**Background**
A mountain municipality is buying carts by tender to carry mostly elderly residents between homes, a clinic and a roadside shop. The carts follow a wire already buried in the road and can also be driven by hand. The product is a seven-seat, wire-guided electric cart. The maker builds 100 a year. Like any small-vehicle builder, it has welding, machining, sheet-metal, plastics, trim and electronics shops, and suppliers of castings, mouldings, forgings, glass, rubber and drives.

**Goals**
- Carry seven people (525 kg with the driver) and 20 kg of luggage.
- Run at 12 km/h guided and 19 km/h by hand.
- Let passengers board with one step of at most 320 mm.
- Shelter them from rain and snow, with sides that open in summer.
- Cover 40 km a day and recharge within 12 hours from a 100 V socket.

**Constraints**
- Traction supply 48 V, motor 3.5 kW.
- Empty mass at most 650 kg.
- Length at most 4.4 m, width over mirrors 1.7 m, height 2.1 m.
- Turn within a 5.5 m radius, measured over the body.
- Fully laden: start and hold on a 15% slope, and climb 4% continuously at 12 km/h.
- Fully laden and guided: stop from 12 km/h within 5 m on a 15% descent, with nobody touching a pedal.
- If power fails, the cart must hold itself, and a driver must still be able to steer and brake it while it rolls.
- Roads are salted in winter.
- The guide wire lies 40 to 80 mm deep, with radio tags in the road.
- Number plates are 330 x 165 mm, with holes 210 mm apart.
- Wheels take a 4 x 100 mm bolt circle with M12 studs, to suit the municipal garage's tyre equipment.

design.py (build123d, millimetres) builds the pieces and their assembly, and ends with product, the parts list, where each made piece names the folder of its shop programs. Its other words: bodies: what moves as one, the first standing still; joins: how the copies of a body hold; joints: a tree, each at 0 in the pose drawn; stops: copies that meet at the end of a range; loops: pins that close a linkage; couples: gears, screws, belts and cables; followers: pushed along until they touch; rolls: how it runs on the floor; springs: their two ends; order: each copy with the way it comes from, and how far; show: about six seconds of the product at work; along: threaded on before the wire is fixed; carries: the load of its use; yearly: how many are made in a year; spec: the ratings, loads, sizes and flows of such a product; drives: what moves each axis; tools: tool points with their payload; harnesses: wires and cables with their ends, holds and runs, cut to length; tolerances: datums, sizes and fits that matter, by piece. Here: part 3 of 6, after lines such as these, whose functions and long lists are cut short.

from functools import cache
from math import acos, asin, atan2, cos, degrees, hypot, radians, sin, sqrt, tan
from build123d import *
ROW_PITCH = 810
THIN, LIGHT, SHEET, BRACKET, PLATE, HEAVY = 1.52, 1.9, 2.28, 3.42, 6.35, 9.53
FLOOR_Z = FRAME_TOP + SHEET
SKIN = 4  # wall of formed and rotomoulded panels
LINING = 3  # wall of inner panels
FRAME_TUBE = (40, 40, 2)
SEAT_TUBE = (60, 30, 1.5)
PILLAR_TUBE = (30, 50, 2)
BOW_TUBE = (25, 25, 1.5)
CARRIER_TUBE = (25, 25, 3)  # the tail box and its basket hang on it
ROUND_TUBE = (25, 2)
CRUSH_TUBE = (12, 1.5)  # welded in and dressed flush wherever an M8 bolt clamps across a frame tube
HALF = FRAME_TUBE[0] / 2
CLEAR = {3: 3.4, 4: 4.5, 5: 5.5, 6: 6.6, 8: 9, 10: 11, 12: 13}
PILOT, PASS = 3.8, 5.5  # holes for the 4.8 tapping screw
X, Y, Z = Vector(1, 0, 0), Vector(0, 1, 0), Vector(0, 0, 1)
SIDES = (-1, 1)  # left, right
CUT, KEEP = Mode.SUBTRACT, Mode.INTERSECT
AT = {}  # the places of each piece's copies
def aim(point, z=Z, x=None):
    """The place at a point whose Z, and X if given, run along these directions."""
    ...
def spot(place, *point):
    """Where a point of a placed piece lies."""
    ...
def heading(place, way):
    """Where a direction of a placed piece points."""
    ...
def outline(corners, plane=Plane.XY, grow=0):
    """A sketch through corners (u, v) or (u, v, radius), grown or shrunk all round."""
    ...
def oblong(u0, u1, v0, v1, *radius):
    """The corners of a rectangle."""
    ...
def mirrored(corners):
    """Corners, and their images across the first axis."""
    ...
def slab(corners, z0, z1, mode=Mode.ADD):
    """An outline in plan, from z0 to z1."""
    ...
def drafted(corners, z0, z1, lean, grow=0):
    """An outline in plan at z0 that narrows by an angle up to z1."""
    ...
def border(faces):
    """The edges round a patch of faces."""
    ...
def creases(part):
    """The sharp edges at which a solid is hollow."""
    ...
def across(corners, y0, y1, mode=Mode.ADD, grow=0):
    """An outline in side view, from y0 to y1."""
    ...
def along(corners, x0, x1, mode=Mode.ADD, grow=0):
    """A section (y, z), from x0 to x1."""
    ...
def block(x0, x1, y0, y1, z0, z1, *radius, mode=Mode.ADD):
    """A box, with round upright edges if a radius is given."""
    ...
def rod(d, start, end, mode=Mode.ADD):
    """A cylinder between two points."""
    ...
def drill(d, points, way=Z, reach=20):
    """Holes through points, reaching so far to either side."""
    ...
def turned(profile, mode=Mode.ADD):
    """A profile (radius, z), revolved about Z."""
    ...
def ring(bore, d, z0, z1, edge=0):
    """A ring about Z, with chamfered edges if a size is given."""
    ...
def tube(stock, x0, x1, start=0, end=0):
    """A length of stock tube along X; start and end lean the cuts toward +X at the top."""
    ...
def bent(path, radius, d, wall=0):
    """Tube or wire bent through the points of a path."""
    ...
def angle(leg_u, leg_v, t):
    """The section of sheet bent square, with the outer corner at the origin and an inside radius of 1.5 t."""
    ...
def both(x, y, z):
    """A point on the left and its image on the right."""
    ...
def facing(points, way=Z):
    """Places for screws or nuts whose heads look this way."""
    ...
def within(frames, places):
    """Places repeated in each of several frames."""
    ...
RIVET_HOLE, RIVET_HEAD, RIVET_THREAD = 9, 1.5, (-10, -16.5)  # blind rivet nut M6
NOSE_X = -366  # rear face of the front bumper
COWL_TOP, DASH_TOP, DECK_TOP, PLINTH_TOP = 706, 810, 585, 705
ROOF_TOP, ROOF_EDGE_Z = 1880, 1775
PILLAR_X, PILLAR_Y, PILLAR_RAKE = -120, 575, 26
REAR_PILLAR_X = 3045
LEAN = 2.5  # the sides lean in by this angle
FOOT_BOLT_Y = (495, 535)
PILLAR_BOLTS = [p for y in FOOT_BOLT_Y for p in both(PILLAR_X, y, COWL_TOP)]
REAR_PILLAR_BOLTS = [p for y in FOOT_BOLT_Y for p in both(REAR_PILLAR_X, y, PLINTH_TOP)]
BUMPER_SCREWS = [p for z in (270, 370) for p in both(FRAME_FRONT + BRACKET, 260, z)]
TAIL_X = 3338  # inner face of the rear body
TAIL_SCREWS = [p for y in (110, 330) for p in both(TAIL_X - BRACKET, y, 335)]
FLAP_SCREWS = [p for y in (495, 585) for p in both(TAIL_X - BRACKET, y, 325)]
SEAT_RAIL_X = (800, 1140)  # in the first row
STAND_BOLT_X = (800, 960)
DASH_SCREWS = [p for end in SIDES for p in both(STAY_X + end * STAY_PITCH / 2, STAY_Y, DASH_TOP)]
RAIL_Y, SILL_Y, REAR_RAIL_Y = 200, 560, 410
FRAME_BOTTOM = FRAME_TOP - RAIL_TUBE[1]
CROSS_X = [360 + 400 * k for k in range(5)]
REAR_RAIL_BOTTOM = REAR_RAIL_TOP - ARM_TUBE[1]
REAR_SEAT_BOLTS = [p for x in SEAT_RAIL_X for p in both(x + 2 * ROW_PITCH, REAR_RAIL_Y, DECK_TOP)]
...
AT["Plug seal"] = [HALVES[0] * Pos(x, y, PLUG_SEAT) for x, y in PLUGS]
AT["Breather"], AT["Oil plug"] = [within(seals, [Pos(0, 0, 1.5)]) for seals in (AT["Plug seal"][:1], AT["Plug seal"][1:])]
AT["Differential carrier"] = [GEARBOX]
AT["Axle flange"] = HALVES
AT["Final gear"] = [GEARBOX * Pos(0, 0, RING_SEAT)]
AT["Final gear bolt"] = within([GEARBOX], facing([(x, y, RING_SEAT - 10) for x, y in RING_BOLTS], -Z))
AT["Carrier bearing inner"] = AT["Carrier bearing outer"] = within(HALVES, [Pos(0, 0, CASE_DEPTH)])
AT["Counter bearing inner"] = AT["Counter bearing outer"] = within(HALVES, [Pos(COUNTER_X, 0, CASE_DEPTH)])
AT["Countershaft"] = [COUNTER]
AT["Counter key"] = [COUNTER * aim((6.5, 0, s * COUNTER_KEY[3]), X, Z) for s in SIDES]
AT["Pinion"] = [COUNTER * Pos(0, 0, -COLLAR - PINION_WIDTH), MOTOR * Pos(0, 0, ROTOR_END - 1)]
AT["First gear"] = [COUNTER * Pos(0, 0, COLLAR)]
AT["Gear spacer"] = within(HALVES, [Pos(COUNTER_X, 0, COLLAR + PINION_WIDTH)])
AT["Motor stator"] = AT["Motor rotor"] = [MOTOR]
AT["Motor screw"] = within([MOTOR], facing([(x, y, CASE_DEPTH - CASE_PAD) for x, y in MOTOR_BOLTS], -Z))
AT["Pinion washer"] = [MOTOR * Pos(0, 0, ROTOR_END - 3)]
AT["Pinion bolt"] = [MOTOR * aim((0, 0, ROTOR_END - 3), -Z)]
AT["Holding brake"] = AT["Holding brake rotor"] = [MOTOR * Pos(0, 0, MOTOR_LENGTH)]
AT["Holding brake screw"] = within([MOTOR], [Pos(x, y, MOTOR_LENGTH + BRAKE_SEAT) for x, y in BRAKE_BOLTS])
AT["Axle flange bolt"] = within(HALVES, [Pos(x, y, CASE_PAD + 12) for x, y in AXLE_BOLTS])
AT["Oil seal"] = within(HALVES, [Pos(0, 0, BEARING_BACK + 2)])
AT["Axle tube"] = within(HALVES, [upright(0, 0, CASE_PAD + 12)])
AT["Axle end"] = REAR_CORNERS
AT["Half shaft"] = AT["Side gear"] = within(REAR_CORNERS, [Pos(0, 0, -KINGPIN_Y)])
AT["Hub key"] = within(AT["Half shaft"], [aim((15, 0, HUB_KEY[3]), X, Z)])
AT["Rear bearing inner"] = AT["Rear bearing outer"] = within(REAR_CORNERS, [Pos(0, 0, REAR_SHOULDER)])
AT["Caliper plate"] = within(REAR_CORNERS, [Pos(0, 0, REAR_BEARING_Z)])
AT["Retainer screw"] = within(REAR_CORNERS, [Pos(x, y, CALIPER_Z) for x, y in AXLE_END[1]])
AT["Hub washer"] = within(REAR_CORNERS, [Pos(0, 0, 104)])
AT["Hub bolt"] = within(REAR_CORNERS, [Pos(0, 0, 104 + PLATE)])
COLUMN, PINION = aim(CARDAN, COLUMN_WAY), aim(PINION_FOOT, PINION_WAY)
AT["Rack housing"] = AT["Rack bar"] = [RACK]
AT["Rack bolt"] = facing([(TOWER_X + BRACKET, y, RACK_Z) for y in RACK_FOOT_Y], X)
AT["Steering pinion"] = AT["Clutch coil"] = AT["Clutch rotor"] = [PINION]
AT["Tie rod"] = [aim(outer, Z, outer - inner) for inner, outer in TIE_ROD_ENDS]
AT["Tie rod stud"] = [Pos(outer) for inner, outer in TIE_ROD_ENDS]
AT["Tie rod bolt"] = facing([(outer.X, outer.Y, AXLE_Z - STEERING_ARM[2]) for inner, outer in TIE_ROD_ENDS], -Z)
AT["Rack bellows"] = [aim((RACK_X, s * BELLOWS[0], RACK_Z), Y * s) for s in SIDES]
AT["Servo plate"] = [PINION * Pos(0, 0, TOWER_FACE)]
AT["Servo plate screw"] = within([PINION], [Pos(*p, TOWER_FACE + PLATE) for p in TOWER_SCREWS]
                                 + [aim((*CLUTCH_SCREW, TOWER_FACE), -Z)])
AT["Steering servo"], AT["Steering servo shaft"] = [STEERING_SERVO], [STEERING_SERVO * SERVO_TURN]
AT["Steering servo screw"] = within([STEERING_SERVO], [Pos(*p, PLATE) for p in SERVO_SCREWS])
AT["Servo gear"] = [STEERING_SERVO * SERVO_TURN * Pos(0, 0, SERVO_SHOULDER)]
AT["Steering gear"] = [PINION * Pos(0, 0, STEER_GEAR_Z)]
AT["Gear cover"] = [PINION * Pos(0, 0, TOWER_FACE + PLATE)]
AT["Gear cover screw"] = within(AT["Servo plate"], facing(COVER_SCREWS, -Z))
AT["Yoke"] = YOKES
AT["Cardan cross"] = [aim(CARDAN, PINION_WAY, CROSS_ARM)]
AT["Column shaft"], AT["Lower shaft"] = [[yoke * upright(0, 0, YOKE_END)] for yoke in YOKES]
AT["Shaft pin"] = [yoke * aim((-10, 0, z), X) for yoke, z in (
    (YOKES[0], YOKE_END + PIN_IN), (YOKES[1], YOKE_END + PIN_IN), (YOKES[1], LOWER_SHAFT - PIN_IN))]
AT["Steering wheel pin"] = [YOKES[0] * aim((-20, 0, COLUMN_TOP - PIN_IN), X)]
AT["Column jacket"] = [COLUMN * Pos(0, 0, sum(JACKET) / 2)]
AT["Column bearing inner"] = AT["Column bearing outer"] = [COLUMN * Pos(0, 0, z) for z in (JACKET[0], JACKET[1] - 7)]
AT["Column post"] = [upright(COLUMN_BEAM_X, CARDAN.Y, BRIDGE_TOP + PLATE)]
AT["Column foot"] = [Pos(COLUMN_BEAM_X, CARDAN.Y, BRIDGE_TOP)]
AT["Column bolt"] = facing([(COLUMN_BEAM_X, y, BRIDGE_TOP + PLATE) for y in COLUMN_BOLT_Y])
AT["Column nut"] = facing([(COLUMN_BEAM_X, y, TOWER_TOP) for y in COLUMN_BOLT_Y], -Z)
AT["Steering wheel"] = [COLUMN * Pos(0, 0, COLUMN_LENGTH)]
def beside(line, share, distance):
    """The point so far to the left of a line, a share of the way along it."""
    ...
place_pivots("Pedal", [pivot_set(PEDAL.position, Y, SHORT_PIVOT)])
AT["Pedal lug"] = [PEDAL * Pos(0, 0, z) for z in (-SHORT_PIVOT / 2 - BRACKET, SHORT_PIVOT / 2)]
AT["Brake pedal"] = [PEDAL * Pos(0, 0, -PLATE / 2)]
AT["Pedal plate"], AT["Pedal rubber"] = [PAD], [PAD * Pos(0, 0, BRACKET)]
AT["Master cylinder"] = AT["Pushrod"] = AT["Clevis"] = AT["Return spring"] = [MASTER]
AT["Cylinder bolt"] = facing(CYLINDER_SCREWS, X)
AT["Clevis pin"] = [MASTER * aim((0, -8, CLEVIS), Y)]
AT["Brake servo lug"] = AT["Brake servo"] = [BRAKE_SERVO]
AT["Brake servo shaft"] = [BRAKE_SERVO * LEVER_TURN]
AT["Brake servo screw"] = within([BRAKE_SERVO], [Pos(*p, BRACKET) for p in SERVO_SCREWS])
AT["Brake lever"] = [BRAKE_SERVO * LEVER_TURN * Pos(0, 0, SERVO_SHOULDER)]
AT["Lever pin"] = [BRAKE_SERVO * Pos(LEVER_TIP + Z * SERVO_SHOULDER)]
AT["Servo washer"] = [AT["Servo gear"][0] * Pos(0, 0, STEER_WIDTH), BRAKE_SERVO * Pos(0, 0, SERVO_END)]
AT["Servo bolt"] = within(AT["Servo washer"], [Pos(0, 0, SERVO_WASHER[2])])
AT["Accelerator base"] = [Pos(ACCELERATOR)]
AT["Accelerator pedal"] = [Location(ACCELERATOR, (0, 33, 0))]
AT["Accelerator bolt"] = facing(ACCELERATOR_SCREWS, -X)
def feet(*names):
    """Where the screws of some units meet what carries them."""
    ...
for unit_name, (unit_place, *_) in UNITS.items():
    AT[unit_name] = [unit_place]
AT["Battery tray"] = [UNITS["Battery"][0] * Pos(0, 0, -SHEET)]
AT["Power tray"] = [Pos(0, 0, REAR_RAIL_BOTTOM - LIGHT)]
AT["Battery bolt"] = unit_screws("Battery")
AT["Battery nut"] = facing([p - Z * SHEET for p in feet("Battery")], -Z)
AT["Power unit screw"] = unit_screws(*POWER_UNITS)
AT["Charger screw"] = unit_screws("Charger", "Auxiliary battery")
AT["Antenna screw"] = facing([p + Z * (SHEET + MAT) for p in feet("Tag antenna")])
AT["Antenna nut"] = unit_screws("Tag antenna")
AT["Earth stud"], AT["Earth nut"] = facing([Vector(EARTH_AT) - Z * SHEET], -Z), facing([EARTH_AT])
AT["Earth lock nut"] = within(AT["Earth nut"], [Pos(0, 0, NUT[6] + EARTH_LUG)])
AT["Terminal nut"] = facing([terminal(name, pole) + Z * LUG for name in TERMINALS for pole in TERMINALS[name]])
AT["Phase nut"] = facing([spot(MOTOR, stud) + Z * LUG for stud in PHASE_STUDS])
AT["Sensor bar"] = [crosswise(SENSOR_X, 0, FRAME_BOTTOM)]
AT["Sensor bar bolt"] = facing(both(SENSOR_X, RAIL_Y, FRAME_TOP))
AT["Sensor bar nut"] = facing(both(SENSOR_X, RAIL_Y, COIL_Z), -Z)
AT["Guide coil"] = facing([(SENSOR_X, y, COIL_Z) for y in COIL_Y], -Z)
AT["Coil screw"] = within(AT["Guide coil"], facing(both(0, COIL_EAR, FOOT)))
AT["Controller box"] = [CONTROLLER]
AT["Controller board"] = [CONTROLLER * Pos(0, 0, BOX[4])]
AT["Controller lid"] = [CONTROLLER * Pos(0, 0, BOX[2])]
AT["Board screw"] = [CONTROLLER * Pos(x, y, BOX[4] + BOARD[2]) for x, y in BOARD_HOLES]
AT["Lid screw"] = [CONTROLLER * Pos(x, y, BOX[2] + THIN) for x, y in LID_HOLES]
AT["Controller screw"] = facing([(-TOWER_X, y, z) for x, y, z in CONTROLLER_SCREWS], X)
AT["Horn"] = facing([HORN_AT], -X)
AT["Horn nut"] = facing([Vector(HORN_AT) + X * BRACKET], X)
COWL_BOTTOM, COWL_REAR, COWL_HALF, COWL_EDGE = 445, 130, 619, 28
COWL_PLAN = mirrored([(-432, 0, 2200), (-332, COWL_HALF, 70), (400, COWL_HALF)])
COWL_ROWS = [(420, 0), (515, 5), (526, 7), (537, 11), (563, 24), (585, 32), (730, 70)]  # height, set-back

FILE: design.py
COWL_DRAFT = 2
BONNET = [(-450, 400), (-450, 600), (-168, COWL_TOP, 150), (55, COWL_TOP, 90), (305, 400)]
FRONT_ARCH = [(-297, 420), (-235, 545, 220), (-100, 598, 260), (COWL_REAR + 50, 598), (COWL_REAR + 50, 420)]
COCKPIT = oblong(-70, 300, -578, 578, 10)
BEZEL = [(535, 668, 14), (350, 668, 30), (292, 622, 20), (335, 545, 20), (515, 570, 20)]  # (y, z)
BEZEL_BACK, BEZEL_FRONT = -255, -372
HEADLAMP_AT, TURN_LAMP_AT = (392, 610), (472, 619)
STEM_HOLE = 22.5
COWL_SCREWS = [(PILLAR_X, y, COWL_TOP) for y in (-200, 200)]


def cowl_form(inset):
    """The cowl as a solid, so far inside its outer face."""
    plans = [outline(COWL_PLAN, Plane((back, 0, z - inset / 4)), (420 - z) * tan(radians(COWL_DRAFT)) - inset) for z, back in COWL_ROWS]
    with BuildPart() as form:
        loft(plans, ruled=True)
        across(BONNET, -700, 700, KEEP, -inset)
        rim = border([f for f in form.faces() if f.bounding_box().min.Z > 590])
        fillet([e for e in rim if e.center().X < COWL_REAR + 15], COWL_EDGE - inset)
        across(FRONT_ARCH, inset - 650, 650 - inset, grow=SKIN - inset)  # lips of the wheel arches
        across([(-500, 434 - inset), (COWL_REAR + 40, 434 - inset), (COWL_REAR + 15, 800), (-500, 800)], -700, 700, KEEP)
        fillet([e for e in creases(form.part) if abs(e.center().Y) > 600 or e.center().X > 0], 10 + inset)
    return form.part


@cache
def make_cowl():
    with BuildPart() as cowl:
        add(cowl_form(0))
        add(cowl_form(SKIN), mode=CUT)
        block(-500, COWL_REAR, -COWL_HALF, COWL_HALF, COWL_BOTTOM, 800, mode=KEEP)
        slab(COCKPIT, 500, 800, CUT)
        for s in SIDES:
            along([(s * y, z, r) for y, z, r in BEZEL], -450, -200, CUT, grow=0.1)
        drill(CLEAR[8], PILLAR_BOLTS)
        drill(PASS, COWL_SCREWS)
    return cowl.part


@cache
def make_right_bezel():
    face = Plane((BEZEL_FRONT, BEZEL[2][0], BEZEL[3][1]), z_dir=(-X).rotate(Axis.Y, 14).rotate(Axis.Z, -9))
    with BuildPart() as bezel:
        along(BEZEL, BEZEL_FRONT - 10, BEZEL_BACK)
        split(bisect_by=face, keep=Keep.BOTTOM)
        fillet(bezel.faces().sort_by(Axis.X)[0].edges(), 3)
        loft([outline(BEZEL, Plane.YZ.offset(x), -rim) for x, rim in ((BEZEL_FRONT - 10, 4), (BEZEL_BACK - SKIN, 10))],
             mode=CUT)
        drill(STEM_HOLE, [(BEZEL_BACK, *p) for p in (HEADLAMP_AT, TURN_LAMP_AT)], X)
    return bezel.part


@cache
def make_left_bezel():
    return mirror(make_right_bezel(), Plane.XZ)


@cache
def make_lamp(d, length):
    """A sealed round lamp with a domed lens and a hollow M22 stem."""
    r = d / 2
    with BuildPart() as lamp:
        turned([(0, -14), (11, -14), (11, 0), (r - 6, 0), (r, length / 2), (r, length), (r - 4, length),
                (r - 5, length - 2), (r / 2, length + r / 4, r), (0, length + r / 4)])
    return lamp.part


def lamp_places(y, z):
    return facing(both(BEZEL_BACK - SKIN, y, z), -X)


def behind(places, wall):
    """Places for the nuts of units that stand on a wall."""
    return within(places, [aim((0, 0, -wall), -Z)])


AT["Cowl"] = AT["Left bezel"] = AT["Right bezel"] = [Pos()]
AT["Headlamp"] = lamp_places(*HEADLAMP_AT)
AT["Front turn lamp"] = lamp_places(*TURN_LAMP_AT)
AT["Front lamp nut"] = behind(AT["Headlamp"] + AT["Front turn lamp"], SKIN)

# ---------------------------------------------------------------- bumpers and number plates
BUMPER_FRONT, BUMPER_TOP, BUMPER_BOTTOM, BUMPER_BOW = -500, 420, 228, 2900
BUMPER_SECTION = [(BUMPER_FRONT + 8, BUMPER_TOP, 45), (BUMPER_FRONT - 6, 330, 120),
                  (BUMPER_FRONT + 50, BUMPER_BOTTOM, 40), (-250, BUMPER_BOTTOM), (-250, BUMPER_TOP)]
BUMPER_PLAN = mirrored([(-600, 570), (-309, 600, 10), (-309, 555, 30), (NOSE_X, 440, 60)])
BUMPER_SEAM_Y = 300
NUMBER_PLATE = (330, 165, 210)  # Japanese medium plate: width, height, hole spacing
HOLDER_X, HOLDER_TOP = BUMPER_FRONT - 10, BUMPER_TOP + RIVET_HEAD + SHEET
HOLDER_SCREWS = both(-440, 120, HOLDER_TOP)


def front_bumper_form(inset):
    """The bumper as a solid, so far inside its outer face. Its middle stands a step proud of its ends."""
    axis = Axis((BUMPER_FRONT + BUMPER_BOW, 0, 0), Z)
    section = lambda step: outline(BUMPER_SECTION, Plane.XZ, -inset - step).rotate(axis, -15)
    with BuildPart() as middle:
        revolve(section(0), axis, 30)
        block(-600, NOSE_X - inset, inset - BUMPER_SEAM_Y, BUMPER_SEAM_Y - inset, 0, 500, mode=KEEP)
        ends = middle.faces().filter_by(Plane.XZ)
        fillet(ends.edges() + middle.edges().filter_by(Axis.Y), 11 - inset)
    with BuildPart() as form:
        revolve(section(2), axis, 30)
        extrude(outline(mirrored([BUMPER_PLAN[0], (-18, 630)]), grow=-inset), 500, dir=Z, mode=KEEP)
        ends = form.faces().sort_by(Axis.Y)
        fillet([e for f in (ends[0], ends[-1]) for e in f.edges() if e.center().X < -230], 25 - inset)
        extrude(outline(mirrored([(-600, 700), (-309, 700)] + BUMPER_PLAN[2:4]), grow=-inset), 500, dir=Z, mode=KEEP)
        fillet(border([f for f in form.faces() if f.normal_at().X > 0.8]), 8 - inset)
        add(middle.part)
    return form.part


@cache
def make_front_bumper():
    with BuildPart() as bumper:
        add(front_bumper_form(0))
        add(front_bumper_form(SKIN), mode=CUT)
        drill(RIVET_HOLE, BUMPER_SCREWS, X)
        drill(RIVET_HOLE, HOLDER_SCREWS)
    return bumper.part


def plate_holes(x, z):
    return both(x, NUMBER_PLATE[2] / 2, z)


@cache
def make_plate_holder():
    half = NUMBER_PLATE[0] / 2
    with BuildPart() as holder:
        across([(u, -v, *r) for u, v, *r in angle(82, 70, SHEET)], -half, half)
        drill(CLEAR[6], [(x - HOLDER_X, y) for x, y, z in HOLDER_SCREWS])
        drill(PILOT, plate_holes(0, -25), X)
    return holder.part


@cache
def make_number_plate():
    width, height, _ = NUMBER_PLATE
    with BuildPart() as plate:
        block(-25, height - 25, -width / 2, width / 2, 0, THIN, 10)
        drill(7, plate_holes(0, 0))
    return plate.part


REAR_BUMPER = (TAIL_X + SKIN + RIVET_HEAD, 3415, 480, 285, 415)  # x from, to, half width, z from, to


def rear_bumper_form(inset):
    x0, x1, half, z0, z1 = REAR_BUMPER
    with BuildPart() as form:
        plan = mirrored([(x0, half, 18), (x1 - 25, half, 22), (x1, half - 200, 400)])
        extrude(outline(plan, Plane.XY.offset(z0 + inset), -inset), z1 - z0 - 2 * inset, dir=Z)
        fillet(form.edges().filter_by(Plane.XY), 16 - inset)
    return form.part


REAR_PLATE_Z = 385


@cache
def make_rear_bumper():
    with BuildPart() as bumper:
        add(rear_bumper_form(0))
        add(rear_bumper_form(SKIN), mode=CUT)
        drill(RIVET_HOLE, TAIL_SCREWS, X)
        drill(RIVET_HOLE, plate_holes(REAR_BUMPER[1], REAR_PLATE_Z), X)
    return bumper.part


AT["Front bumper"] = AT["Rear bumper"] = [Pos()]
AT["Plate holder"] = [Pos(HOLDER_X, 0, HOLDER_TOP)]
AT["Holder screw"] = facing(HOLDER_SCREWS)
AT["Number plate"] = [aim((HOLDER_X, 0, HOLDER_TOP - 25), -X, -Z), TAIL * aim((REAR_BUMPER[1] + RIVET_HEAD, 0, REAR_PLATE_Z), X, -Z)]
AT["Front plate screw"], AT["Rear plate screw"] = [within([plate], facing(plate_holes(0, THIN))) for plate in AT["Number plate"]]
AT["Rivet nut"] = (facing([(NOSE_X, y, z) for x, y, z in BUMPER_SCREWS], X) + facing([(x, y, BUMPER_TOP) for x, y, z in HOLDER_SCREWS])
                   + within([TAIL], facing([(REAR_BUMPER[0], y, z) for x, y, z in TAIL_SCREWS], -X)
                            + facing(plate_holes(REAR_BUMPER[1], REAR_PLATE_Z), X)))
AT["Front bumper screw"] = facing(BUMPER_SCREWS, X)
AT["Rear bumper screw"] = facing(TAIL_SCREWS, -X)
for tail_piece in ("Tail plate", "Mud flap", "Flap screw", "Flap nut", "Rear bumper", "Rear bumper screw"):
    AT[tail_piece] = within([TAIL], AT[tail_piece])

# ---------------------------------------------------------------- front liner and dash
LINER_FRONT, LINER_REAR, LINER_HALF, WELL_HALF = 120, 385, 600, 262
TOE_BOARD = [(60, 260), (256, 260), (LINER_FRONT - 12, 488, 20), (60, 488)]
WHEEL_GUARD = [(60, 260), (338, 260), (312, 440, 300), (195, 594, 120), (60, 594)]
LINER_SCREWS = [(CROSS_X[0], y, FLOOR_Z + LINING) for y in (-OUTRIGGER_Y, 0, OUTRIGGER_Y)]


def liner_form(inset):
    """Toe board, wheel guards and floor flange as a solid, so far under their upper face."""
    with BuildPart() as guard:
        across(WHEEL_GUARD, WELL_HALF - 20, 660, grow=-inset)
        split(bisect_by=Plane((0, WELL_HALF + inset, 440), z_dir=Y.rotate(Axis.X, -3)))
        fillet([e for e in guard.faces().sort_by(Axis.Y)[0].edges() if e.center().X > 70 and e.center().Z > 270],
               25 - inset)
    with BuildPart() as form:
        block(0, 460, -720, 720, 250, FLOOR_Z + LINING - inset)
        across(TOE_BOARD, -300, 300, grow=-inset)
        add(guard.part)
        mirror(guard.part, Plane.XZ)
        split(bisect_by=Plane((90, 0, 260), z_dir=X.rotate(Axis.Y, 3)))
        fillet(creases(form.part), 8 + inset)
    return form.part


@cache
def make_front_liner():
    with BuildPart() as liner:
        add(liner_form(0))
        block(LINER_FRONT, LINER_REAR, -LINER_HALF, LINER_HALF, 270, 700, mode=KEEP)
        add(liner_form(LINING), mode=CUT)
        drill(PASS, LINER_SCREWS)
    return liner.part


DASH_FRONT, DASH_BOTTOM, DASH_HALF, DASH_DRAFT = -68, 602, 575, 3
DASH_SIDE = [(-130, 580), (-130, 682), (70, DASH_TOP, 150), (225, DASH_TOP, 35), (292, 730, 50), (300, 580)]
FASCIA = aim((258.5, 0, 770), (80, 0, 67), Y)  # the sloping face that carries the switches
DASH_FLANK = lambda s, x, z: aim((x, s * (DASH_HALF - (z - DASH_BOTTOM) * tan(radians(DASH_DRAFT))), z),
                                 (Y * s).rotate(Axis.X, s * DASH_DRAFT))
INDICATOR_AT, MIRROR_AT = (165, 700), (125, 765)
AT["Stop button"] = [FASCIA * Pos(-40, 0)]
AT["Key switch"] = [FASCIA * Pos(-120, 0)]
AT["Mode panel"] = [FASCIA * Pos(110, 0)]
AT["Side indicator"] = [DASH_FLANK(s, *INDICATOR_AT) for s in SIDES]
AT["Mirror"] = [DASH_FLANK(s, *MIRROR_AT) * Rot(0, 0, 90 + 90 * s) for s in SIDES]
DASH_UNITS = AT["Stop button"] + AT["Key switch"] + AT["Mode panel"] + AT["Side indicator"] + AT["Mirror"]
AT["Dash nut"] = behind(DASH_UNITS, LINING)


def flanks(half, z, draft):
    """A section (y, z) whose sides lean in from a half width at a height."""
    lean = tan(radians(draft))
    return [(-half - z * lean, 0), (half + z * lean, 0), (half - 600 * lean, z + 600), (600 * lean - half, z + 600)]


def dash_form(inset):
    with BuildPart() as form:
        across(DASH_SIDE, -700, 700, grow=-inset)
        along(flanks(DASH_HALF, DASH_BOTTOM, DASH_DRAFT), -200, 400, KEEP, -inset)
        fillet([e for e in form.edges() if abs(e.center().Y) > 500 and e.center().X > -120 and e.center().Z > 590],
               20 - inset)
    return form.part


@cache
def make_dash():
    with BuildPart() as dash:
        add(dash_form(0))
        block(DASH_FRONT, 400, -700, 700, DASH_BOTTOM, 900, mode=KEEP)
        add(dash_form(LINING), mode=CUT)
        for place in DASH_UNITS:
            drill(STEM_HOLE, [place.position], heading(place, Z), 10)
        rod(44, spot(COLUMN, 0, 0, 60), spot(COLUMN, 0, 0, 200), CUT)
        drill(PASS, DASH_SCREWS)
    return dash.part


@cache
def make_side_indicator():
    with BuildPart() as lamp:
        rod(22, (0, 0, -14), (0, 0, 0))
        rod(36, (0, 0, 0), (0, 0, 62))
        block(-34, 34, -22, 22, 62, 88, 10)
        fillet(lamp.faces().sort_by(Axis.Z)[-1].edges(), 8)
    return lamp.part


@cache
def make_mirror():
    """Stem along Z, head upward along Y."""
    with BuildPart() as mirror_unit:
        along(oblong(75, 250, 68, 205, 28), -20, 20)
        fillet(mirror_unit.edges().filter_by(Plane.YZ), 12)
        bent([(0, 0, 0), (0, 0, 100), (0, 80, 100)], 25, 20)
        turned([(0, -14), (11, -14), (11, 0), (19, 0), (14, 30), (0, 30)])
    return mirror_unit.part


@cache
def make_switch(head_d, height):
    """A 22 mm panel switch: its head, stem and contact block."""
    with BuildPart() as switch:
        turned([(0, -36), (10, -36), (10, -14), (11, -14), (11, 0), (15, 0), (15, 8), (8, 8), (8, 12),
                (head_d / 2, 12), (head_d / 2, height, 5), (0, height)])
    return switch.part


@cache
def make_mode_panel():
    with BuildPart() as panel:
        rod(22, (0, 0, -14), (0, 0, 0))
        block(-90, 90, -30, 30, 0, 18, 8)
        block(-80, 10, -21, 21, 16, 18, 3, mode=CUT)  # display
        with Locations((49, 0, 20)), GridLocations(18, 24, 4, 2):
            Cylinder(7.5, 4)  # keys for start, mode, reverse, horn, left, right, lamps and wiper
    return panel.part


AT["Front liner"] = AT["Dash"] = [Pos()]
AT["Liner screw"] = facing(LINER_SCREWS)
AT["Dash screw"] = facing(DASH_SCREWS)

# ---------------------------------------------------------------- rear body
BODY_BOTTOM, BODY_HALF = 292, 648
BODY_SIDE = [(2288, 270), (2318, DECK_TOP, 40), (2818, DECK_TOP, 20), (2850, PLINTH_TOP, 30), (3095, PLINTH_TOP, 28),
             (3122, 622, 60), (3250, 530, 400),
             *[(p.X, p.Z, *r) for z, *r in ((420, 60), (270,)) for p in [spot(TAIL, TAIL_X + SKIN, 0, z)]]]
REAR_ARCH = [(2650, 270), (2700, 455, 300), (2860, 592, 260), (3080, 570, 260), (3225, 410, 500), (3322, 270)]
HATCH = oblong(2398, 2750, -375, 375, 20)  # under the last cushion: the way to battery and disconnect
TAIL_SLOPE = [corner[:2] for corner in BODY_SIDE[5:7]]
TAIL_LEAD = Rot(90, 0, 0) * aim(beside(TAIL_SLOPE, 0.42, -SKIN), beside(TAIL_SLOPE, 0, 1) - Vector(TAIL_SLOPE[0]), Z)


def rear_body_form(inset):
    with BuildPart() as form:
        across(BODY_SIDE, -700, 700, grow=-inset)
        along(flanks(BODY_HALF, BODY_BOTTOM, LEAN), 2200, 3400, KEEP, -inset)
        fillet([e for e in form.edges() if abs(e.center().Y) > 500 and e.center().Z > 280], 22 - inset)
        across(REAR_ARCH, inset - 690, 690 - inset, grow=SKIN - inset)  # lips of the wheel arches
        split(bisect_by=Plane.XY.offset(280 - inset))
        fillet(creases(form.part), 14 + inset)
    return form.part


@cache
def make_rear_body():
    with BuildPart() as body:
        add(rear_body_form(0))
        block(2200, 3400, -BODY_HALF - 1, BODY_HALF + 1, BODY_BOTTOM, 800, mode=KEEP)
        add(rear_body_form(SKIN), mode=CUT)
        slab(HATCH, DECK_TOP - 10, DECK_TOP + 10, CUT)
        drill(CLEAR[8], REAR_PILLAR_BOLTS + REAR_SEAT_BOLTS)
        for d, screws in ((7, TAIL_SCREWS), (PASS, FLAP_SCREWS)):
            drill(d, [spot(TAIL, p) for p in screws], heading(TAIL, X))
        drill(30, [TAIL_LEAD.position], heading(TAIL_LEAD, Z))  # lamp leads
    return body.part


AT["Rear body"] = [Pos()]

# ---------------------------------------------------------------- roof
ROOF_FRONT, ROOF_REAR, ROOF_HALF, ROOF_SHOULDER = 232, 3285, 626, 60
REAR_ROOF_SKIN = 5  # the longer panel is the thicker one
ROOF_KNEE_X, ROOF_DROOP = 1020, 2000  # where the roof starts to curve down, and its radius
ROOF_RECESS = (330, 10)  # half width and depth of the sunken middle
BOND_LINE = 0.2
ROOF_EDGE = [(100, 1682), (300, 1682, 20), (378, 1645, 20), (640, ROOF_EDGE_Z, 1150), (3400, ROOF_EDGE_Z),
             (3400, 1500), (100, 1500)]


def roof_sweep(section, inset):
    """A section (y, z) drawn along the roof and down its curved front."""
    with BuildPart() as swept:
        with BuildLine(Plane.XZ):
            CenterArc((ROOF_KNEE_X, ROOF_TOP - ROOF_DROOP), ROOF_DROOP, 90, 32)
            Line((ROOF_KNEE_X, ROOF_TOP), (ROOF_REAR + 50, ROOF_TOP))
        sweep(outline(section, Plane.YZ.offset(ROOF_REAR + 50), -inset))
    return swept.part


def roof_form(inset):
    half, depth = ROOF_RECESS
    crown = [(700, 1400), (700, ROOF_TOP - 24), (560, ROOF_TOP, 1200), (half + 50, ROOF_TOP, 200), (half - 15, ROOF_TOP - depth, 200)]
    crown += [(-y, z, *r) for y, z, *r in reversed(crown)]
    front, rear, side = ROOF_FRONT + inset, ROOF_REAR - inset, ROOF_HALF - inset
    plan = mirrored([(front - 22, 0, 4500), (front + 40 - inset / 10, side, 85 - inset), (rear, side, 200 - inset)])
    with BuildPart() as form:
        add(drafted(plan, 1620, ROOF_TOP + 20, 3))
        add(roof_sweep(crown, inset), mode=KEEP)
        fillet(border([f for f in form.faces() if f.bounding_box().min.Z > 1650]), ROOF_SHOULDER - inset)
    return form.part


POD_FRONT, POD_REAR, POD_HALF, POD_BASE, POD_TOP, CAMERA_Z = 185, 640, 300, 1660, 1838, 1770
POD_LEAD_AT = (420, -60, 1778)


@cache
def make_roof(front):
    with BuildPart() as roof:
        add(roof_form(0 if front else SKIN - REAR_ROOF_SKIN))
        across(ROOF_EDGE, -700, 700, CUT)
        add(roof_form(SKIN), mode=CUT)
        drill(20, [POD_LEAD_AT])  # camera lead
        # two panels meet over a bow, as the roof is longer than the router's table
        split(bisect_by=Plane.YZ.offset(BOW_X[3] + BOND_LINE / (-2 if front else 2)), keep=Keep.BOTTOM if front else Keep.TOP)
    return roof.part


def pod_form(inset):
    with BuildPart() as form:
        plan = mirrored([(POD_FRONT, POD_HALF - 50, 50), (720, POD_HALF + 20)])
        add(drafted(plan, POD_BASE, POD_TOP - inset, 3, -inset))
        fillet([e for e in form.faces().sort_by(Axis.Z)[-1].edges() if e.center().X < 690], 18 - inset)
    return form.part


POD_SEAT = (ROOF_KNEE_X, ROOF_TOP - ROOF_DROOP, ROOF_DROOP - ROOF_RECESS[1] + 0.1)  # centre x, z and radius of the bond line
CAMERA = aim((POD_FRONT + (CAMERA_Z - POD_BASE) * tan(radians(3)), 0, CAMERA_Z), (-X).rotate(Axis.Y, 3), Y)


@cache
def make_camera_pod():
    x, z, radius = POD_SEAT
    with BuildPart() as pod:
        add(pod_form(0))
        rod(2 * radius, (x, -400, z), (x, 400, z), CUT)
        add(pod_form(LINING), mode=CUT)
        split(bisect_by=Plane.YZ.offset(POD_REAR), keep=Keep.BOTTOM)
        drill(STEM_HOLE, [CAMERA.position], heading(CAMERA, Z))
    return pod.part


@cache
def make_camera():
    with BuildPart() as camera:
        rod(22, (0, 0, -14), (0, 0, 0))
        block(-170, 170, -26, 26, 0, 22, 14)
        drill(24, both(0, 0, 22)[:1] + [(x, 0, 22) for x in (-130, 130)], reach=3)  # lenses
    return camera.part


AT["Front roof"] = AT["Rear roof"] = AT["Camera pod"] = [Pos()]
AT["Camera"] = [CAMERA]
AT["Camera nut"] = behind([CAMERA], LINING)

# ---------------------------------------------------------------- seats, drawn in the first row
ROWS = [Pos(k * ROW_PITCH, 0, 0) for k in range(3)]
SEAT_HALF, SEAT_TOP = 575, DECK_TOP + SEAT_TUBE[1]
PEDESTAL_FOOT, PEDESTAL_TRAY, PEDESTAL_WAIST = (745, 1020, 495), (730, 1185, 548), 468  # x from, to, half width
CUSHION = (725, 1135, 570, 103)  # x from, to, half width, height
SEAT_BOARD, BACK_BOARD, PEG_Y = 12, 9, 300

STAND_WEB = 26  # from its bolts
HOOP_RAKE, HOOP_Y, HOOP_FOOT, HOOP_BEND = 17, SEAT_HALF - ROUND_TUBE[0] / 2, 30, 75
HOOP_HEIGHTS = (560, 510)  # first two rows, last row
HOOP = Location((1150, 0, 590), (0, HOOP_RAKE, 0))
STRAP_Z, STRAP_X = 412, -ROUND_TUBE[0] / 2
BACKREST, BENCH_BACKREST, BACKREST_Y, BACK_SCREW = (400, 200), (1100, 215), 285, 130
BACK_SCREW_Y = [s * BACKREST_Y + b * BACK_SCREW for s in SIDES for b in SIDES]
HIP_RAIL, HIP_EDGE = 25, 10
HIP_OUTSIDE = [(1278, 955, 25), (845, 950, 80), (798, 850, 90), (872, 587, 20), (990, 587, 30), (1200, 830, 200),
               (1268, 878, 25)]
HIP_INSIDE = [(1175, 910, 16), (872, 907, 50), (843, 846, 60), (888, 690, 25), (1005, 690, 40)]
HIP_TOP_BOLT = 345  # along the hoop
HIP_BOLTS = [(905, 0, 604), (960, 0, 604), tuple(spot(HOOP, 0, 0, HIP_TOP_BOLT))]


def pedestal_form(inset):
    """The pedestal as a solid, upside down: Z runs downward from its rim."""
    rim = DECK_TOP - 2
    with BuildPart() as form:
        for (x0, x1, half), depth, edge in ((PEDESTAL_TRAY, rim - PEDESTAL_WAIST, 50), (PEDESTAL_FOOT, rim - FLOOR_Z, 14)):
            with BuildPart():
                add(drafted(oblong(x0, x1, -half, half, 80), -20, depth - inset, 2, -inset))
                fillet(faces().sort_by(Axis.Z)[-1].edges(), edge - inset)
        fillet(creases(form.part), 8 + inset)
    return form.part


PEDESTAL = Location((0, 0, DECK_TOP - 2), (180, 0, 0))
INLET = aim((880 + ROW_PITCH, -PEDESTAL_FOOT[2] + (DECK_TOP + 18 - 380) * tan(radians(2)), 380), (-Y).rotate(Axis.X, 2))


@cache
def make_pedestal(row):
    back = (ROWS[row] * PEDESTAL).inverse()
    with BuildPart() as pedestal:
        add(pedestal_form(0))
        split(bisect_by=Plane.XY)
        add(pedestal_form(LINING), mode=CUT)
        drill(CLEAR[8], [spot(back, p) for p in STAND_BOLTS[4 * row:4 * row + 4]])
        if row:  # charger, 12 V battery and charging inlet
            drill(PASS, [spot(back, p) for p in feet("Charger", "Auxiliary battery")])
            drill(30, [spot(back, FLOOR_LEAD_AT), spot(back, EARTH_AT)])
            drill(STEM_HOLE, [(back * INLET).position], heading(back * INLET, Z))
    return pedestal.part


@cache
def make_seat_stand():
    height = DECK_TOP - FLOOR_Z - LINING
    with BuildPart() as stand:
        along(angle(44, height, BRACKET), 700, 1200)
        across([(778, 0), (985, 0), (985, 200, 30), (1165, height - 35, 10), (1165, height), (778, height)], -10, 50, KEEP)
        across(oblong(825, 940, 50, height - 50, 30), -10, 10, CUT)
        drill(CLEAR[8], [(x, STAND_WEB) for x in STAND_BOLT_X])
    return stand.part


@cache
def make_stand_brace():
    with BuildPart() as brace:
        block(BRACKET - RAIL_Y - STAND_WEB, RAIL_Y - STAND_WEB, DECK_TOP - 200, DECK_TOP, 0, LIGHT, 4)
    return brace.part


@cache
def make_seat_rail():
    with BuildPart() as rail:
        tube(SEAT_TUBE, -SEAT_HALF, SEAT_HALF)
        drill(CRUSH_TUBE[0], [(s * REAR_RAIL_Y, 0) for s in SIDES])
    return rail.part


@cache
def make_seat_end():
    with BuildPart() as plate:
        slab([(768, 0, 4), (1185, 0, 4), (1192, 85, 8), (1150, 85, 8), (1100, 38, 30), (768, 38, 4)], 0, BRACKET)
        drill(CLEAR[6], [(x, z - DECK_TOP) for x, y, z in HIP_BOLTS[:2]])
    return plate.part


def hoop_path(height):
    return [(0, -HOOP_Y, HOOP_FOOT), (0, -HOOP_Y, height), (0, HOOP_Y, height), (0, HOOP_Y, HOOP_FOOT)]


@cache
def make_seat_hoop(height):
    with BuildPart() as hoop:
        bent(hoop_path(height), HOOP_BEND, *ROUND_TUBE)
        drill(CLEAR[6], both(0, HOOP_Y, HIP_TOP_BOLT), Y)
    return hoop.part


GRIP = (40, 960)


@cache
def make_hand_grip():
    with BuildPart() as grip:
        ring(ROUND_TUBE[0], GRIP[0], -GRIP[1] / 2, GRIP[1] / 2)
    return grip.part


@cache
def make_back_strap():
    with BuildPart() as strap:
        block(-SEAT_HALF + 4, SEAT_HALF - 4, -20, 20, 0, BRACKET, 6)
        drill(PASS, [(y, 0) for y in BACK_SCREW_Y])
    return strap.part


@cache
def make_back_board(width, height):
    with BuildPart() as board:
        block(-width / 2, width / 2, -height / 2, height / 2, 0, BACK_BOARD, 50)
        drill(3.5, [(y, 0) for y in (BACK_SCREW_Y if width > 2 * BACKREST_Y else (-BACK_SCREW, BACK_SCREW))])
    return board.part


@cache
def make_upholstery(length, width, height, corner):
    """A self-skinned foam pad."""
    with BuildPart() as pad:
        add(drafted(oblong(-length / 2, length / 2, -width / 2, width / 2, corner), 0, height, 4))
        fillet(pad.faces().sort_by(Axis.Z)[-1].edges(), 0.6 * corner)
    return pad.part


CUSHION_X = (CUSHION[0] + CUSHION[1]) / 2


@cache
def make_seat_board():
    x0, x1, half, _ = CUSHION
    with BuildPart() as board:
        block(x0 + 6 - CUSHION_X, x1 - 6 - CUSHION_X, 6 - half, half - 6, 0, SEAT_BOARD, 60)
        drill(12.5, both(SEAT_RAIL_X[0] - CUSHION_X, PEG_Y, 0))
        drill(20, both(SEAT_RAIL_X[0] - CUSHION_X, REAR_RAIL_Y, 0))
    return board.part


@cache
def make_hip_rail():
    with BuildPart() as rail:
        extrude(outline(HIP_OUTSIDE), HIP_RAIL / 2, both=True)
        extrude(outline(HIP_INSIDE), HIP_RAIL, both=True, mode=CUT)
        fillet(rail.edges().filter_by(Plane.XY), HIP_EDGE)
        drill(CLEAR[6], [(x, z) for x, y, z in HIP_BOLTS])
    return rail.part


def on_strap(y, depth):
    """A place so far in front of the back strap's rear face."""
    return HOOP * aim((STRAP_X - depth, y, STRAP_Z), -X, Y)


HIP_Y = SEAT_HALF + BRACKET + HIP_RAIL
POST_FOOT = (SEAT_TOP - HOOP.position.Z) / cos(radians(HOOP_RAKE))
AT["Front pedestal"], AT["Middle pedestal"] = [[row * PEDESTAL] for row in ROWS[:2]]
AT["Charging inlet"], AT["Inlet nut"] = [INLET], behind([INLET], LINING)
AT["Seat stand"] = within(ROWS[:2], [Pos(0, s * RAIL_Y - STAND_WEB, FLOOR_Z + LINING) for s in SIDES])
AT["Stand brace"] = within(ROWS[:2], [bulkhead(782)])
AT["Seat bolt"] = facing([(x, y, z + LINING + BRACKET) for x, y, z in STAND_BOLTS] + [(x, y, SEAT_TOP) for x, y, z in REAR_SEAT_BOLTS])
AT["Seat nut"] = facing([(x, y, FRAME_BOTTOM) for x, y, z in STAND_BOLTS]
                        + [(x, y, REAR_RAIL_BOTTOM) for x, y, z in REAR_SEAT_BOLTS], -Z)
AT["Seat rail"] = within(ROWS, [crosswise(x, 0, DECK_TOP + SEAT_TUBE[1] / 2) for x in SEAT_RAIL_X])
AT["Seat sleeve"] = [upright(*p) for p in REAR_SEAT_BOLTS]
AT["Seat end"] = within(ROWS, [Location((0, s * (SEAT_HALF + BRACKET / 2) + BRACKET / 2, DECK_TOP), (90, 0, 0)) for s in SIDES])
AT["Seat peg"] = within(ROWS, facing(both(SEAT_RAIL_X[0], PEG_Y, SEAT_TOP)))
AT["Seat hoop"], AT["Rear hoop"] = within(ROWS[:2], [HOOP]), [ROWS[2] * HOOP]
AT["Back post"] = within(ROWS, [HOOP * upright(0, 0, POST_FOOT)])
AT["Back strap"] = within(ROWS, [on_strap(0, 0)])
AT["Hand grip"] = within(ROWS[:2], [HOOP * aim((0, 0, HOOP_HEIGHTS[0]), Y)])
AT["Back board"] = within(ROWS[:2], [on_strap(s * BACKREST_Y, BRACKET) for s in SIDES])
AT["Backrest"] = within(ROWS[:2], [on_strap(s * BACKREST_Y, BRACKET + BACK_BOARD) for s in SIDES])
AT["Bench back board"] = [ROWS[2] * on_strap(0, BRACKET)]
AT["Bench backrest"] = [ROWS[2] * on_strap(0, BRACKET + BACK_BOARD)]
AT["Backrest screw"] = within(ROWS, [HOOP * aim((STRAP_X, y, STRAP_Z), X) for y in BACK_SCREW_Y])
AT["Seat board"] = within(ROWS, [Pos(CUSHION_X, 0, SEAT_TOP)])
AT["Cushion"] = within(ROWS, [Pos(CUSHION_X, 0, SEAT_TOP + SEAT_BOARD)])
AT["Hip rail"] = within(ROWS, [Location((0, s * (HIP_Y - HIP_RAIL / 2), 0), (90, 0, 0)) for s in SIDES])
AT["Hip spacer"] = within(ROWS, [aim(Vector(HIP_BOLTS[2]) + Y * s * SEAT_HALF, Y * s) for s in SIDES])
AT["Hip screw"] = within(ROWS, [aim((x, s * HIP_Y, z), Y * s) for s in SIDES for x, y, z in HIP_BOLTS[:2]])
AT["Hip top screw"] = within(ROWS, [aim(Vector(HIP_BOLTS[2]) + Y * s * HIP_Y, Y * s) for s in SIDES])
AT["Hip nut"] = within(ROWS, [aim((x, s * (SEAT_HALF - ROUND_TUBE[0] * (k == 2)), z), Y * -s)
                              for s in SIDES for k, (x, y, z) in enumerate(HIP_BOLTS)])

# ---------------------------------------------------------------- pillars and roof frame
SIDE_Y = 673  # where the plane of a side curtain meets the road
SIDE_PLANES = [Location((0, s * SIDE_Y, 0), (90 + s * LEAN, 0, 0)) for s in SIDES]
CLOTH, TAPE = 1, 1.5
OUTER_FACE = 2 * CLOTH  # windows lie inside the fabric, tapes and zips outside it


def layer(start, thickness, planes=SIDE_PLANES):
    """Left and right places of a flat piece that starts so far outside the curtain's plane."""
    return [planes[0] * Pos(0, 0, start), planes[1] * Pos(0, 0, -start - thickness)]


PILLAR_WAY = Z.rotate(Axis.Y, PILLAR_RAKE)
SCREEN = aim((PILLAR_X, 0, COWL_TOP), PILLAR_WAY.cross(Y), PILLAR_WAY)  # X up the pillars, Z forward
PILLAR_LENGTH, COVER_LENGTH, COVER_HALF = 1075, 1056, 36
PILLAR_START = PLATE / cos(radians(PILLAR_RAKE))
COVER_SECTION = [(-19, COVER_HALF), (21, COVER_HALF, 10), (21, -COVER_HALF, 2), (-5, -COVER_HALF), (-5, -33.5), (18.5, -33.5),
                 (18.5, -16), (15, -16), (15, -13), (18.5, -13), (18.5, 13), (15, 13), (15, 16), (18.5, 16), (18.5, 33.5, 7.5),
                 (-19, 33.5)]
ROOF_RAIL_Z, ROOF_RAIL_BEND = 1792, 900
ROOF_RAIL_DEPTH = OUTER_FACE - SHEET - ROUND_TUBE[0] / 2
ROOF_RAILS = layer(ROOF_RAIL_DEPTH, 0)


def pillar_edge(z, behind):
    """The x at height z of a line so far behind the front pillar's axis."""
    return PILLAR_X + (z - COWL_TOP) * tan(radians(PILLAR_RAKE)) + behind / cos(radians(PILLAR_RAKE))


RAIL_SLOPE = 26
RAIL_WAY = X.rotate(Axis.Y, -RAIL_SLOPE)
HEADER = aim(spot(SCREEN, PILLAR_LENGTH, 0, 0) + RAIL_WAY * BOW_TUBE[0] / 2, RAIL_WAY.cross(Y), Y)
RAIL_TIP = HEADER.position + RAIL_WAY * (BOW_TUBE[0] / 2 + 0.23)
RAIL_TIP_Z = (RAIL_TIP.Z - ROOF_RAILS[0].position.Z) / cos(radians(LEAN))
RAIL_KNEE = RAIL_TIP.X + (ROOF_RAIL_Z - RAIL_TIP_Z) / tan(radians(RAIL_SLOPE))
CABIN_REAR = REAR_PILLAR_X + HALF
ROOF_RAIL_PATH = [(RAIL_TIP.X, RAIL_TIP_Z, 0), (RAIL_KNEE, ROOF_RAIL_Z, 0), (CABIN_REAR, ROOF_RAIL_Z, 0)]
BOW_Z = spot(ROOF_RAILS[0], 0, ROOF_RAIL_Z).Z + ROUND_TUBE[0] / 2
BOW_X, STUD_Y = [REAR_PILLAR_X - 495 * k for k in range(5)], 280
STUD_HEIGHT = ROOF_TOP - ROOF_RECESS[1] - SKIN - BOW_Z - BOW_TUBE[1]
REAR_PILLAR_FOOT = PLINTH_TOP + PLATE
REAR_PILLAR_Y = SIDE_Y - REAR_PILLAR_FOOT * tan(radians(LEAN)) + (ROOF_RAIL_DEPTH - ROUND_TUBE[0] / 2 - HALF) / cos(radians(LEAN))
REAR_PILLARS = [aim((REAR_PILLAR_X, s * REAR_PILLAR_Y, REAR_PILLAR_FOOT), (Y * s).rotate(Axis.X, s * LEAN), Z) for s in SIDES]
REAR_STUD_AT = (400, 720, 1040)  # up the rear pillars
REAR_CURTAIN_SCREWS = [spot(pillar, h, 0, 0) + X * (HALF + CLOTH) for pillar in REAR_PILLARS for h in REAR_STUD_AT]
CARRIER_X, CARRIER_Z = CABIN_REAR + CARRIER_TUBE[0] / 2, 742  # middle, top
CARRIER_BOLT_Y = (-445, 44, 445)  # M6, tapped through both walls, the outer two beside the tail box's wings
WIPER_SCREW_Y = (-35, 35)


def on_roof_rail(x):
    """The point of the roof rail's centre line at x."""
    run = max(RAIL_KNEE + ROOF_RAIL_BEND * tan(radians(RAIL_SLOPE / 2)) - x, 0)
    return x, ROOF_RAIL_Z - ROOF_RAIL_BEND + sqrt(ROOF_RAIL_BEND ** 2 - run ** 2)


HANGERS = [on_roof_rail(x) for x in (625, 935, 1220, 1370, 1925, 2200, 2760, 2975)]
# a bow between the rails holds the roof's curved front and the camera pod; its studs stand square to the roof
FRONT_BOW_LEAN = 13
FRONT_BOW = (Location((ROOF_KNEE_X, 0, ROOF_TOP - ROOF_DROOP), (0, -FRONT_BOW_LEAN, 0))
             * crosswise(0, 0, ROOF_DROOP - ROOF_TOP + BOW_Z + BOW_TUBE[1] / 2 - BOND_LINE))
FRONT_BOW_HALF = 570.5


@cache
def make_front_pillar():
    with BuildPart() as pillar:
        tube(PILLAR_TUBE, PILLAR_START, PILLAR_LENGTH, -PILLAR_RAKE, 90 - PILLAR_RAKE - RAIL_SLOPE)
    return pillar.part


@cache
def make_pillar_cover(side):
    with BuildPart() as cover:
        along([(side * y, z, *r) for y, z, *r in COVER_SECTION], -30, COVER_LENGTH)
        split(bisect_by=Plane((0.5, 0, 0), z_dir=X.rotate(Axis.Y, -PILLAR_RAKE)))
    return cover.part


@cache
def make_pillar_foot(outer):
    with BuildPart() as foot:
        block(-31, 31, FOOT_BOLT_Y[0] - 16, outer, 0, PLATE, 6)
        drill(CLEAR[8], [(0, y) for y in FOOT_BOLT_Y])
    return foot.part


@cache
def make_rear_pillar():
    with BuildPart() as pillar:
        tube(FRAME_TUBE, 0, (BOW_Z - REAR_PILLAR_FOOT) / cos(radians(LEAN)), -LEAN, -LEAN)
        drill(PILOT, [(h, 0) for h in REAR_STUD_AT], Y, 30)
    return pillar.part


@cache
def make_roof_rail():
    with BuildPart() as rail:
        bent(ROOF_RAIL_PATH, ROOF_RAIL_BEND, *ROUND_TUBE)
        drill(PILOT, HANGERS)
    return rail.part


@cache
def make_bow(half, d, holes, stock=BOW_TUBE):
    """A light cross tube with holes."""
    with BuildPart() as bow:
        tube(stock, -half, half)
        drill(d, [(y, 0) for y in holes])
    return bow.part


@cache
def make_roof_stud():
    with BuildPart() as stud:
        turned([(0, -38), (4, -38), (4, 0), (9, 0), (9, STUD_HEIGHT - 2), (25, STUD_HEIGHT - 2), (25, STUD_HEIGHT),
                (0, STUD_HEIGHT)])
    return stud.part


FOOT_BOLTS = PILLAR_BOLTS + REAR_PILLAR_BOLTS
AT["Front pillar"] = [SCREEN * Pos(p) for p in both(0, PILLAR_Y, 0)]
AT["Left pillar cover"], AT["Right pillar cover"] = [[place] for place in AT["Front pillar"]]
AT["Front foot"] = [Location((PILLAR_X, 0, COWL_TOP), (0, 0, 90 - 90 * s)) for s in SIDES]
AT["Rear foot"] = [Location((REAR_PILLAR_X, 0, PLINTH_TOP), (0, 0, 90 - 90 * s)) for s in SIDES]
AT["Pillar bolt"] = facing([(x, y, z + PLATE) for x, y, z in FOOT_BOLTS])
AT["Pillar nut"] = facing([(x, y, z - SKIN - 2 * HALF) for x, y, z in FOOT_BOLTS], -Z)
AT["Cowl screw"] = facing(COWL_SCREWS)
AT["Rear pillar"] = REAR_PILLARS
AT["Header"] = [HEADER]
AT["Roof rail"] = ROOF_RAILS
AT["Roof bow"] = [crosswise(x, 0, BOW_Z + BOW_TUBE[1] / 2) for x in BOW_X]
AT["Front bow"] = [FRONT_BOW]
AT["Roof stud"] = (facing([p for x in BOW_X for p in both(x, STUD_Y, BOW_Z + BOW_TUBE[1])])
                   + within([FRONT_BOW], facing([(s * STUD_Y, 0, BOW_TUBE[1] / 2) for s in SIDES])))
AT["Roof nut"] = (facing([p for x in BOW_X for p in both(x, STUD_Y, BOW_Z)], -Z)
                  + within([FRONT_BOW], facing([(s * STUD_Y, 0, -BOW_TUBE[1] / 2) for s in SIDES], -Z)))
AT["Carrier tube"] = [crosswise(CARRIER_X, 0, CARRIER_Z - CARRIER_TUBE[1] / 2)]

# ---------------------------------------------------------------- windshield and wiper
GLASS, GLASS_Z, SCREEN_HALF = 4, 24, PILLAR_Y - PILLAR_TUBE[0] / 2
SCREEN_FROM, SCREEN_SPLIT, SCREEN_TO = 2, 570, 1085
SEAL, SEAL_BACK = 24, 12  # width of the glazing seal, and of its solid back
SEAL_SECTION = mirrored([(0, 7, 1), (SEAL, 6, 3), (SEAL, GLASS / 2), (SEAL_BACK, GLASS / 2)])
BAR_SECTION = mirrored([(-3, GLASS / 2), (-15, GLASS / 2), (-15, 7, 3), (15, 7, 3), (15, GLASS / 2), (3, GLASS / 2)])
GLAZING = SCREEN * Pos(0, 0, GLASS_Z)
WIPER_AT, WIPER_SWEEP = 1020, 170
WIPER = SCREEN * Pos(WIPER_AT, 0, 0)
WIPER_FOOT = WIPER.inverse() * HEADER * Pos(0, 0, -BOW_TUBE[1] / 2)


@cache
def make_profile(section, length):
    """An extrusion, sawn square."""
    with BuildPart() as profile:
        along(section, -length / 2, length / 2)
    return profile.part


@cache
def make_pane(upper):
    edge = SEAL_BACK + 2
    x0, x1 = (SCREEN_SPLIT + 5, SCREEN_TO - edge) if upper else (SCREEN_FROM + edge, SCREEN_SPLIT - 5)
    with BuildPart() as pane:
        block(x0, x1, edge - SCREEN_HALF, SCREEN_HALF - edge, -GLASS / 2, GLASS / 2, 40)
        if upper:
            drill(24, [(WIPER_AT, 0)])
    return pane.part


@cache
def make_screen_clamp():
    with BuildPart() as clamp:
        across([(-14, 7), (16, 7), (16, GLASS / 2), (48, GLASS / 2), (44, 18, 6), (-14, 24, 8)], -28, 28)
    return clamp.part


@cache
def make_wiper_motor():
    header = Plane(WIPER_FOOT)
    with BuildPart() as motor:
        block(-40, 36, -75, 75, -45, 15, 14)
        extrude(outline(oblong(-48, 48, -40, 12), header), 20, dir=-header.z_dir)
        sockets("Wiper motor")
        rod(20, (0, 0, 0), (0, 0, 34))
        rod(10.1, (0, 0, 0), (0, 0, 34), CUT)
        rod(30.2, (0, 0, -8.1), (0, 0, 0.1), CUT)
        drill(6, [header.from_local_coords((y, 0)) for y in WIPER_SCREW_Y], header.z_dir, 14)
    return motor.part


@cache
def make_wiper_spindle():
    with BuildPart() as spindle:
        turned([(0, -8), (15, -8), (15, 0), (5, 0), (5, 46), (0, 46)])
    return spindle.part


@cache
def make_wiper_arm():
    face = GLASS_Z + GLASS / 2 + 0.1
    with BuildPart() as arm:
        rod(28, (0, 0, 35), (0, 0, 52))
        block(-6, 6, -275, 0, 40, 48)
        block(-5, 5, -410, -130, 33, 40)
        block(-1, 1, -415, -125, face, 33)
        drill(10, [(0, 0, 35)], reach=11)
    return arm.part


AT["Side seal"] = [GLAZING * Location(((SCREEN_FROM + SCREEN_TO) / 2, s * SCREEN_HALF, 0), (0, 0, 90 + 90 * s)) for s in SIDES]
AT["End seal"] = [GLAZING * Location((x, 0, 0), (0, 0, turn)) for x, turn in ((SCREEN_FROM, -90), (SCREEN_TO, 90))]
AT["Screen bar"] = [GLAZING * crosswise(SCREEN_SPLIT, 0, 0)]
AT["Lower pane"] = AT["Upper pane"] = [GLAZING]
AT["Screen clamp"] = [GLAZING * Pos(p) for p in both(SCREEN_SPLIT, 505, 0)]
AT["Wiper motor"] = AT["Wiper spindle"] = AT["Wiper arm"] = [WIPER]
AT["Wiper bolt"] = [HEADER * Pos(y, 0, BOW_TUBE[1] / 2) for y in WIPER_SCREW_Y]

# ---------------------------------------------------------------- curtains, drawn flat
HEM_Z, SILL_Z, LINTEL_Z, CURTAIN_TOP, SEAM = 190, 975, 1530, 1728, 12
CURTAIN_REAR, ZIP_WIDTH = 3028, 46
ZIPS = [[(348, 150), (440, 1290, 700), (540, 1510, 400), (935, 1768)],
        [(1146, 150), (1405, 1330, 500), (1485, 1530, 300), (1930, 1768)],
        [(1973, 150), (2210, 1360, 600), (2305, 1600, 300), (2700, 1768)]]
EAVE = [(pillar_edge(1605, COVER_HALF + 1), 1605), (RAIL_KNEE + 15, CURTAIN_TOP, ROOF_RAIL_BEND - 64)]
ARCH_EDGE = [(2665, 335), (2760, 490, 300), (2875, 598, 100), (CURTAIN_REAR, 630)]
CURTAIN = [(300, HEM_Z), (ARCH_EDGE[0][0], HEM_Z), *ARCH_EDGE, (CURTAIN_REAR, CURTAIN_TOP), *EAVE[::-1]]
BANDS = {"panel": (0, SILL_Z), "window": (SILL_Z - SEAM, LINTEL_Z + SEAM), "valance": (LINTEL_Z, 2000)}
HOOK_X, HOOK_Z = (1085, 1915, 2625), 305

# The quarter panel turns in to the front pillar, about a crease along the first zip.
QUARTER_Y, QUARTER_HEM = PILLAR_Y + 17, 358
OUTER_PLANE = SIDE_PLANES[0] * Pos(0, 0, OUTER_FACE)
APEX_Z = (-QUARTER_Y - OUTER_PLANE.position.Y) / tan(radians(LEAN))


def on_pillar(z):
    return pillar_edge(z, COVER_HALF + 0.17), -QUARTER_Y, z


CREASE = [Vector(334, HEM_Z), Vector(*tuple(spot(OUTER_PLANE.inverse(), on_pillar(APEX_Z)))[:2])]
PILLAR_FOOT = spot(OUTER_PLANE.inverse(), on_pillar(COWL_TOP)) - CREASE[0]
TURN_IN = degrees(atan2(-PILLAR_FOOT.Z, PILLAR_FOOT.dot(beside(CREASE, 0, 1) - CREASE[0])))
QUARTER_PLANES = [plane * Pos(hinge) * Location((0, 0, 0), CREASE[1] - CREASE[0], s * TURN_IN) * Pos(-hinge)
                  for s, plane in zip(SIDES, SIDE_PLANES) for hinge in [CREASE[0] - Z * s * OUTER_FACE]]


def on_crease(z, ahead=0):
    return beside(CREASE, (z - HEM_Z) / (CREASE[1].Y - HEM_Z), 0).X - ahead, z


def quarter_front(z, back=0):
    """The quarter panel's front edge at height z."""
    point = spot(QUARTER_PLANES[0].inverse(), on_pillar(z))
    return point.X + back, point.Y


QUARTER_TOP = [on_crease(1650), quarter_front(1600)]
FENDER_EDGE = [(62, 716, 80), (180, 618, 150), (280, QUARTER_HEM)]


def aft_of(line, grow):
    """All that lies behind a zip's line."""
    return outline([*line, (4000, line[-1][1]), (4000, line[0][1])], grow=grow)
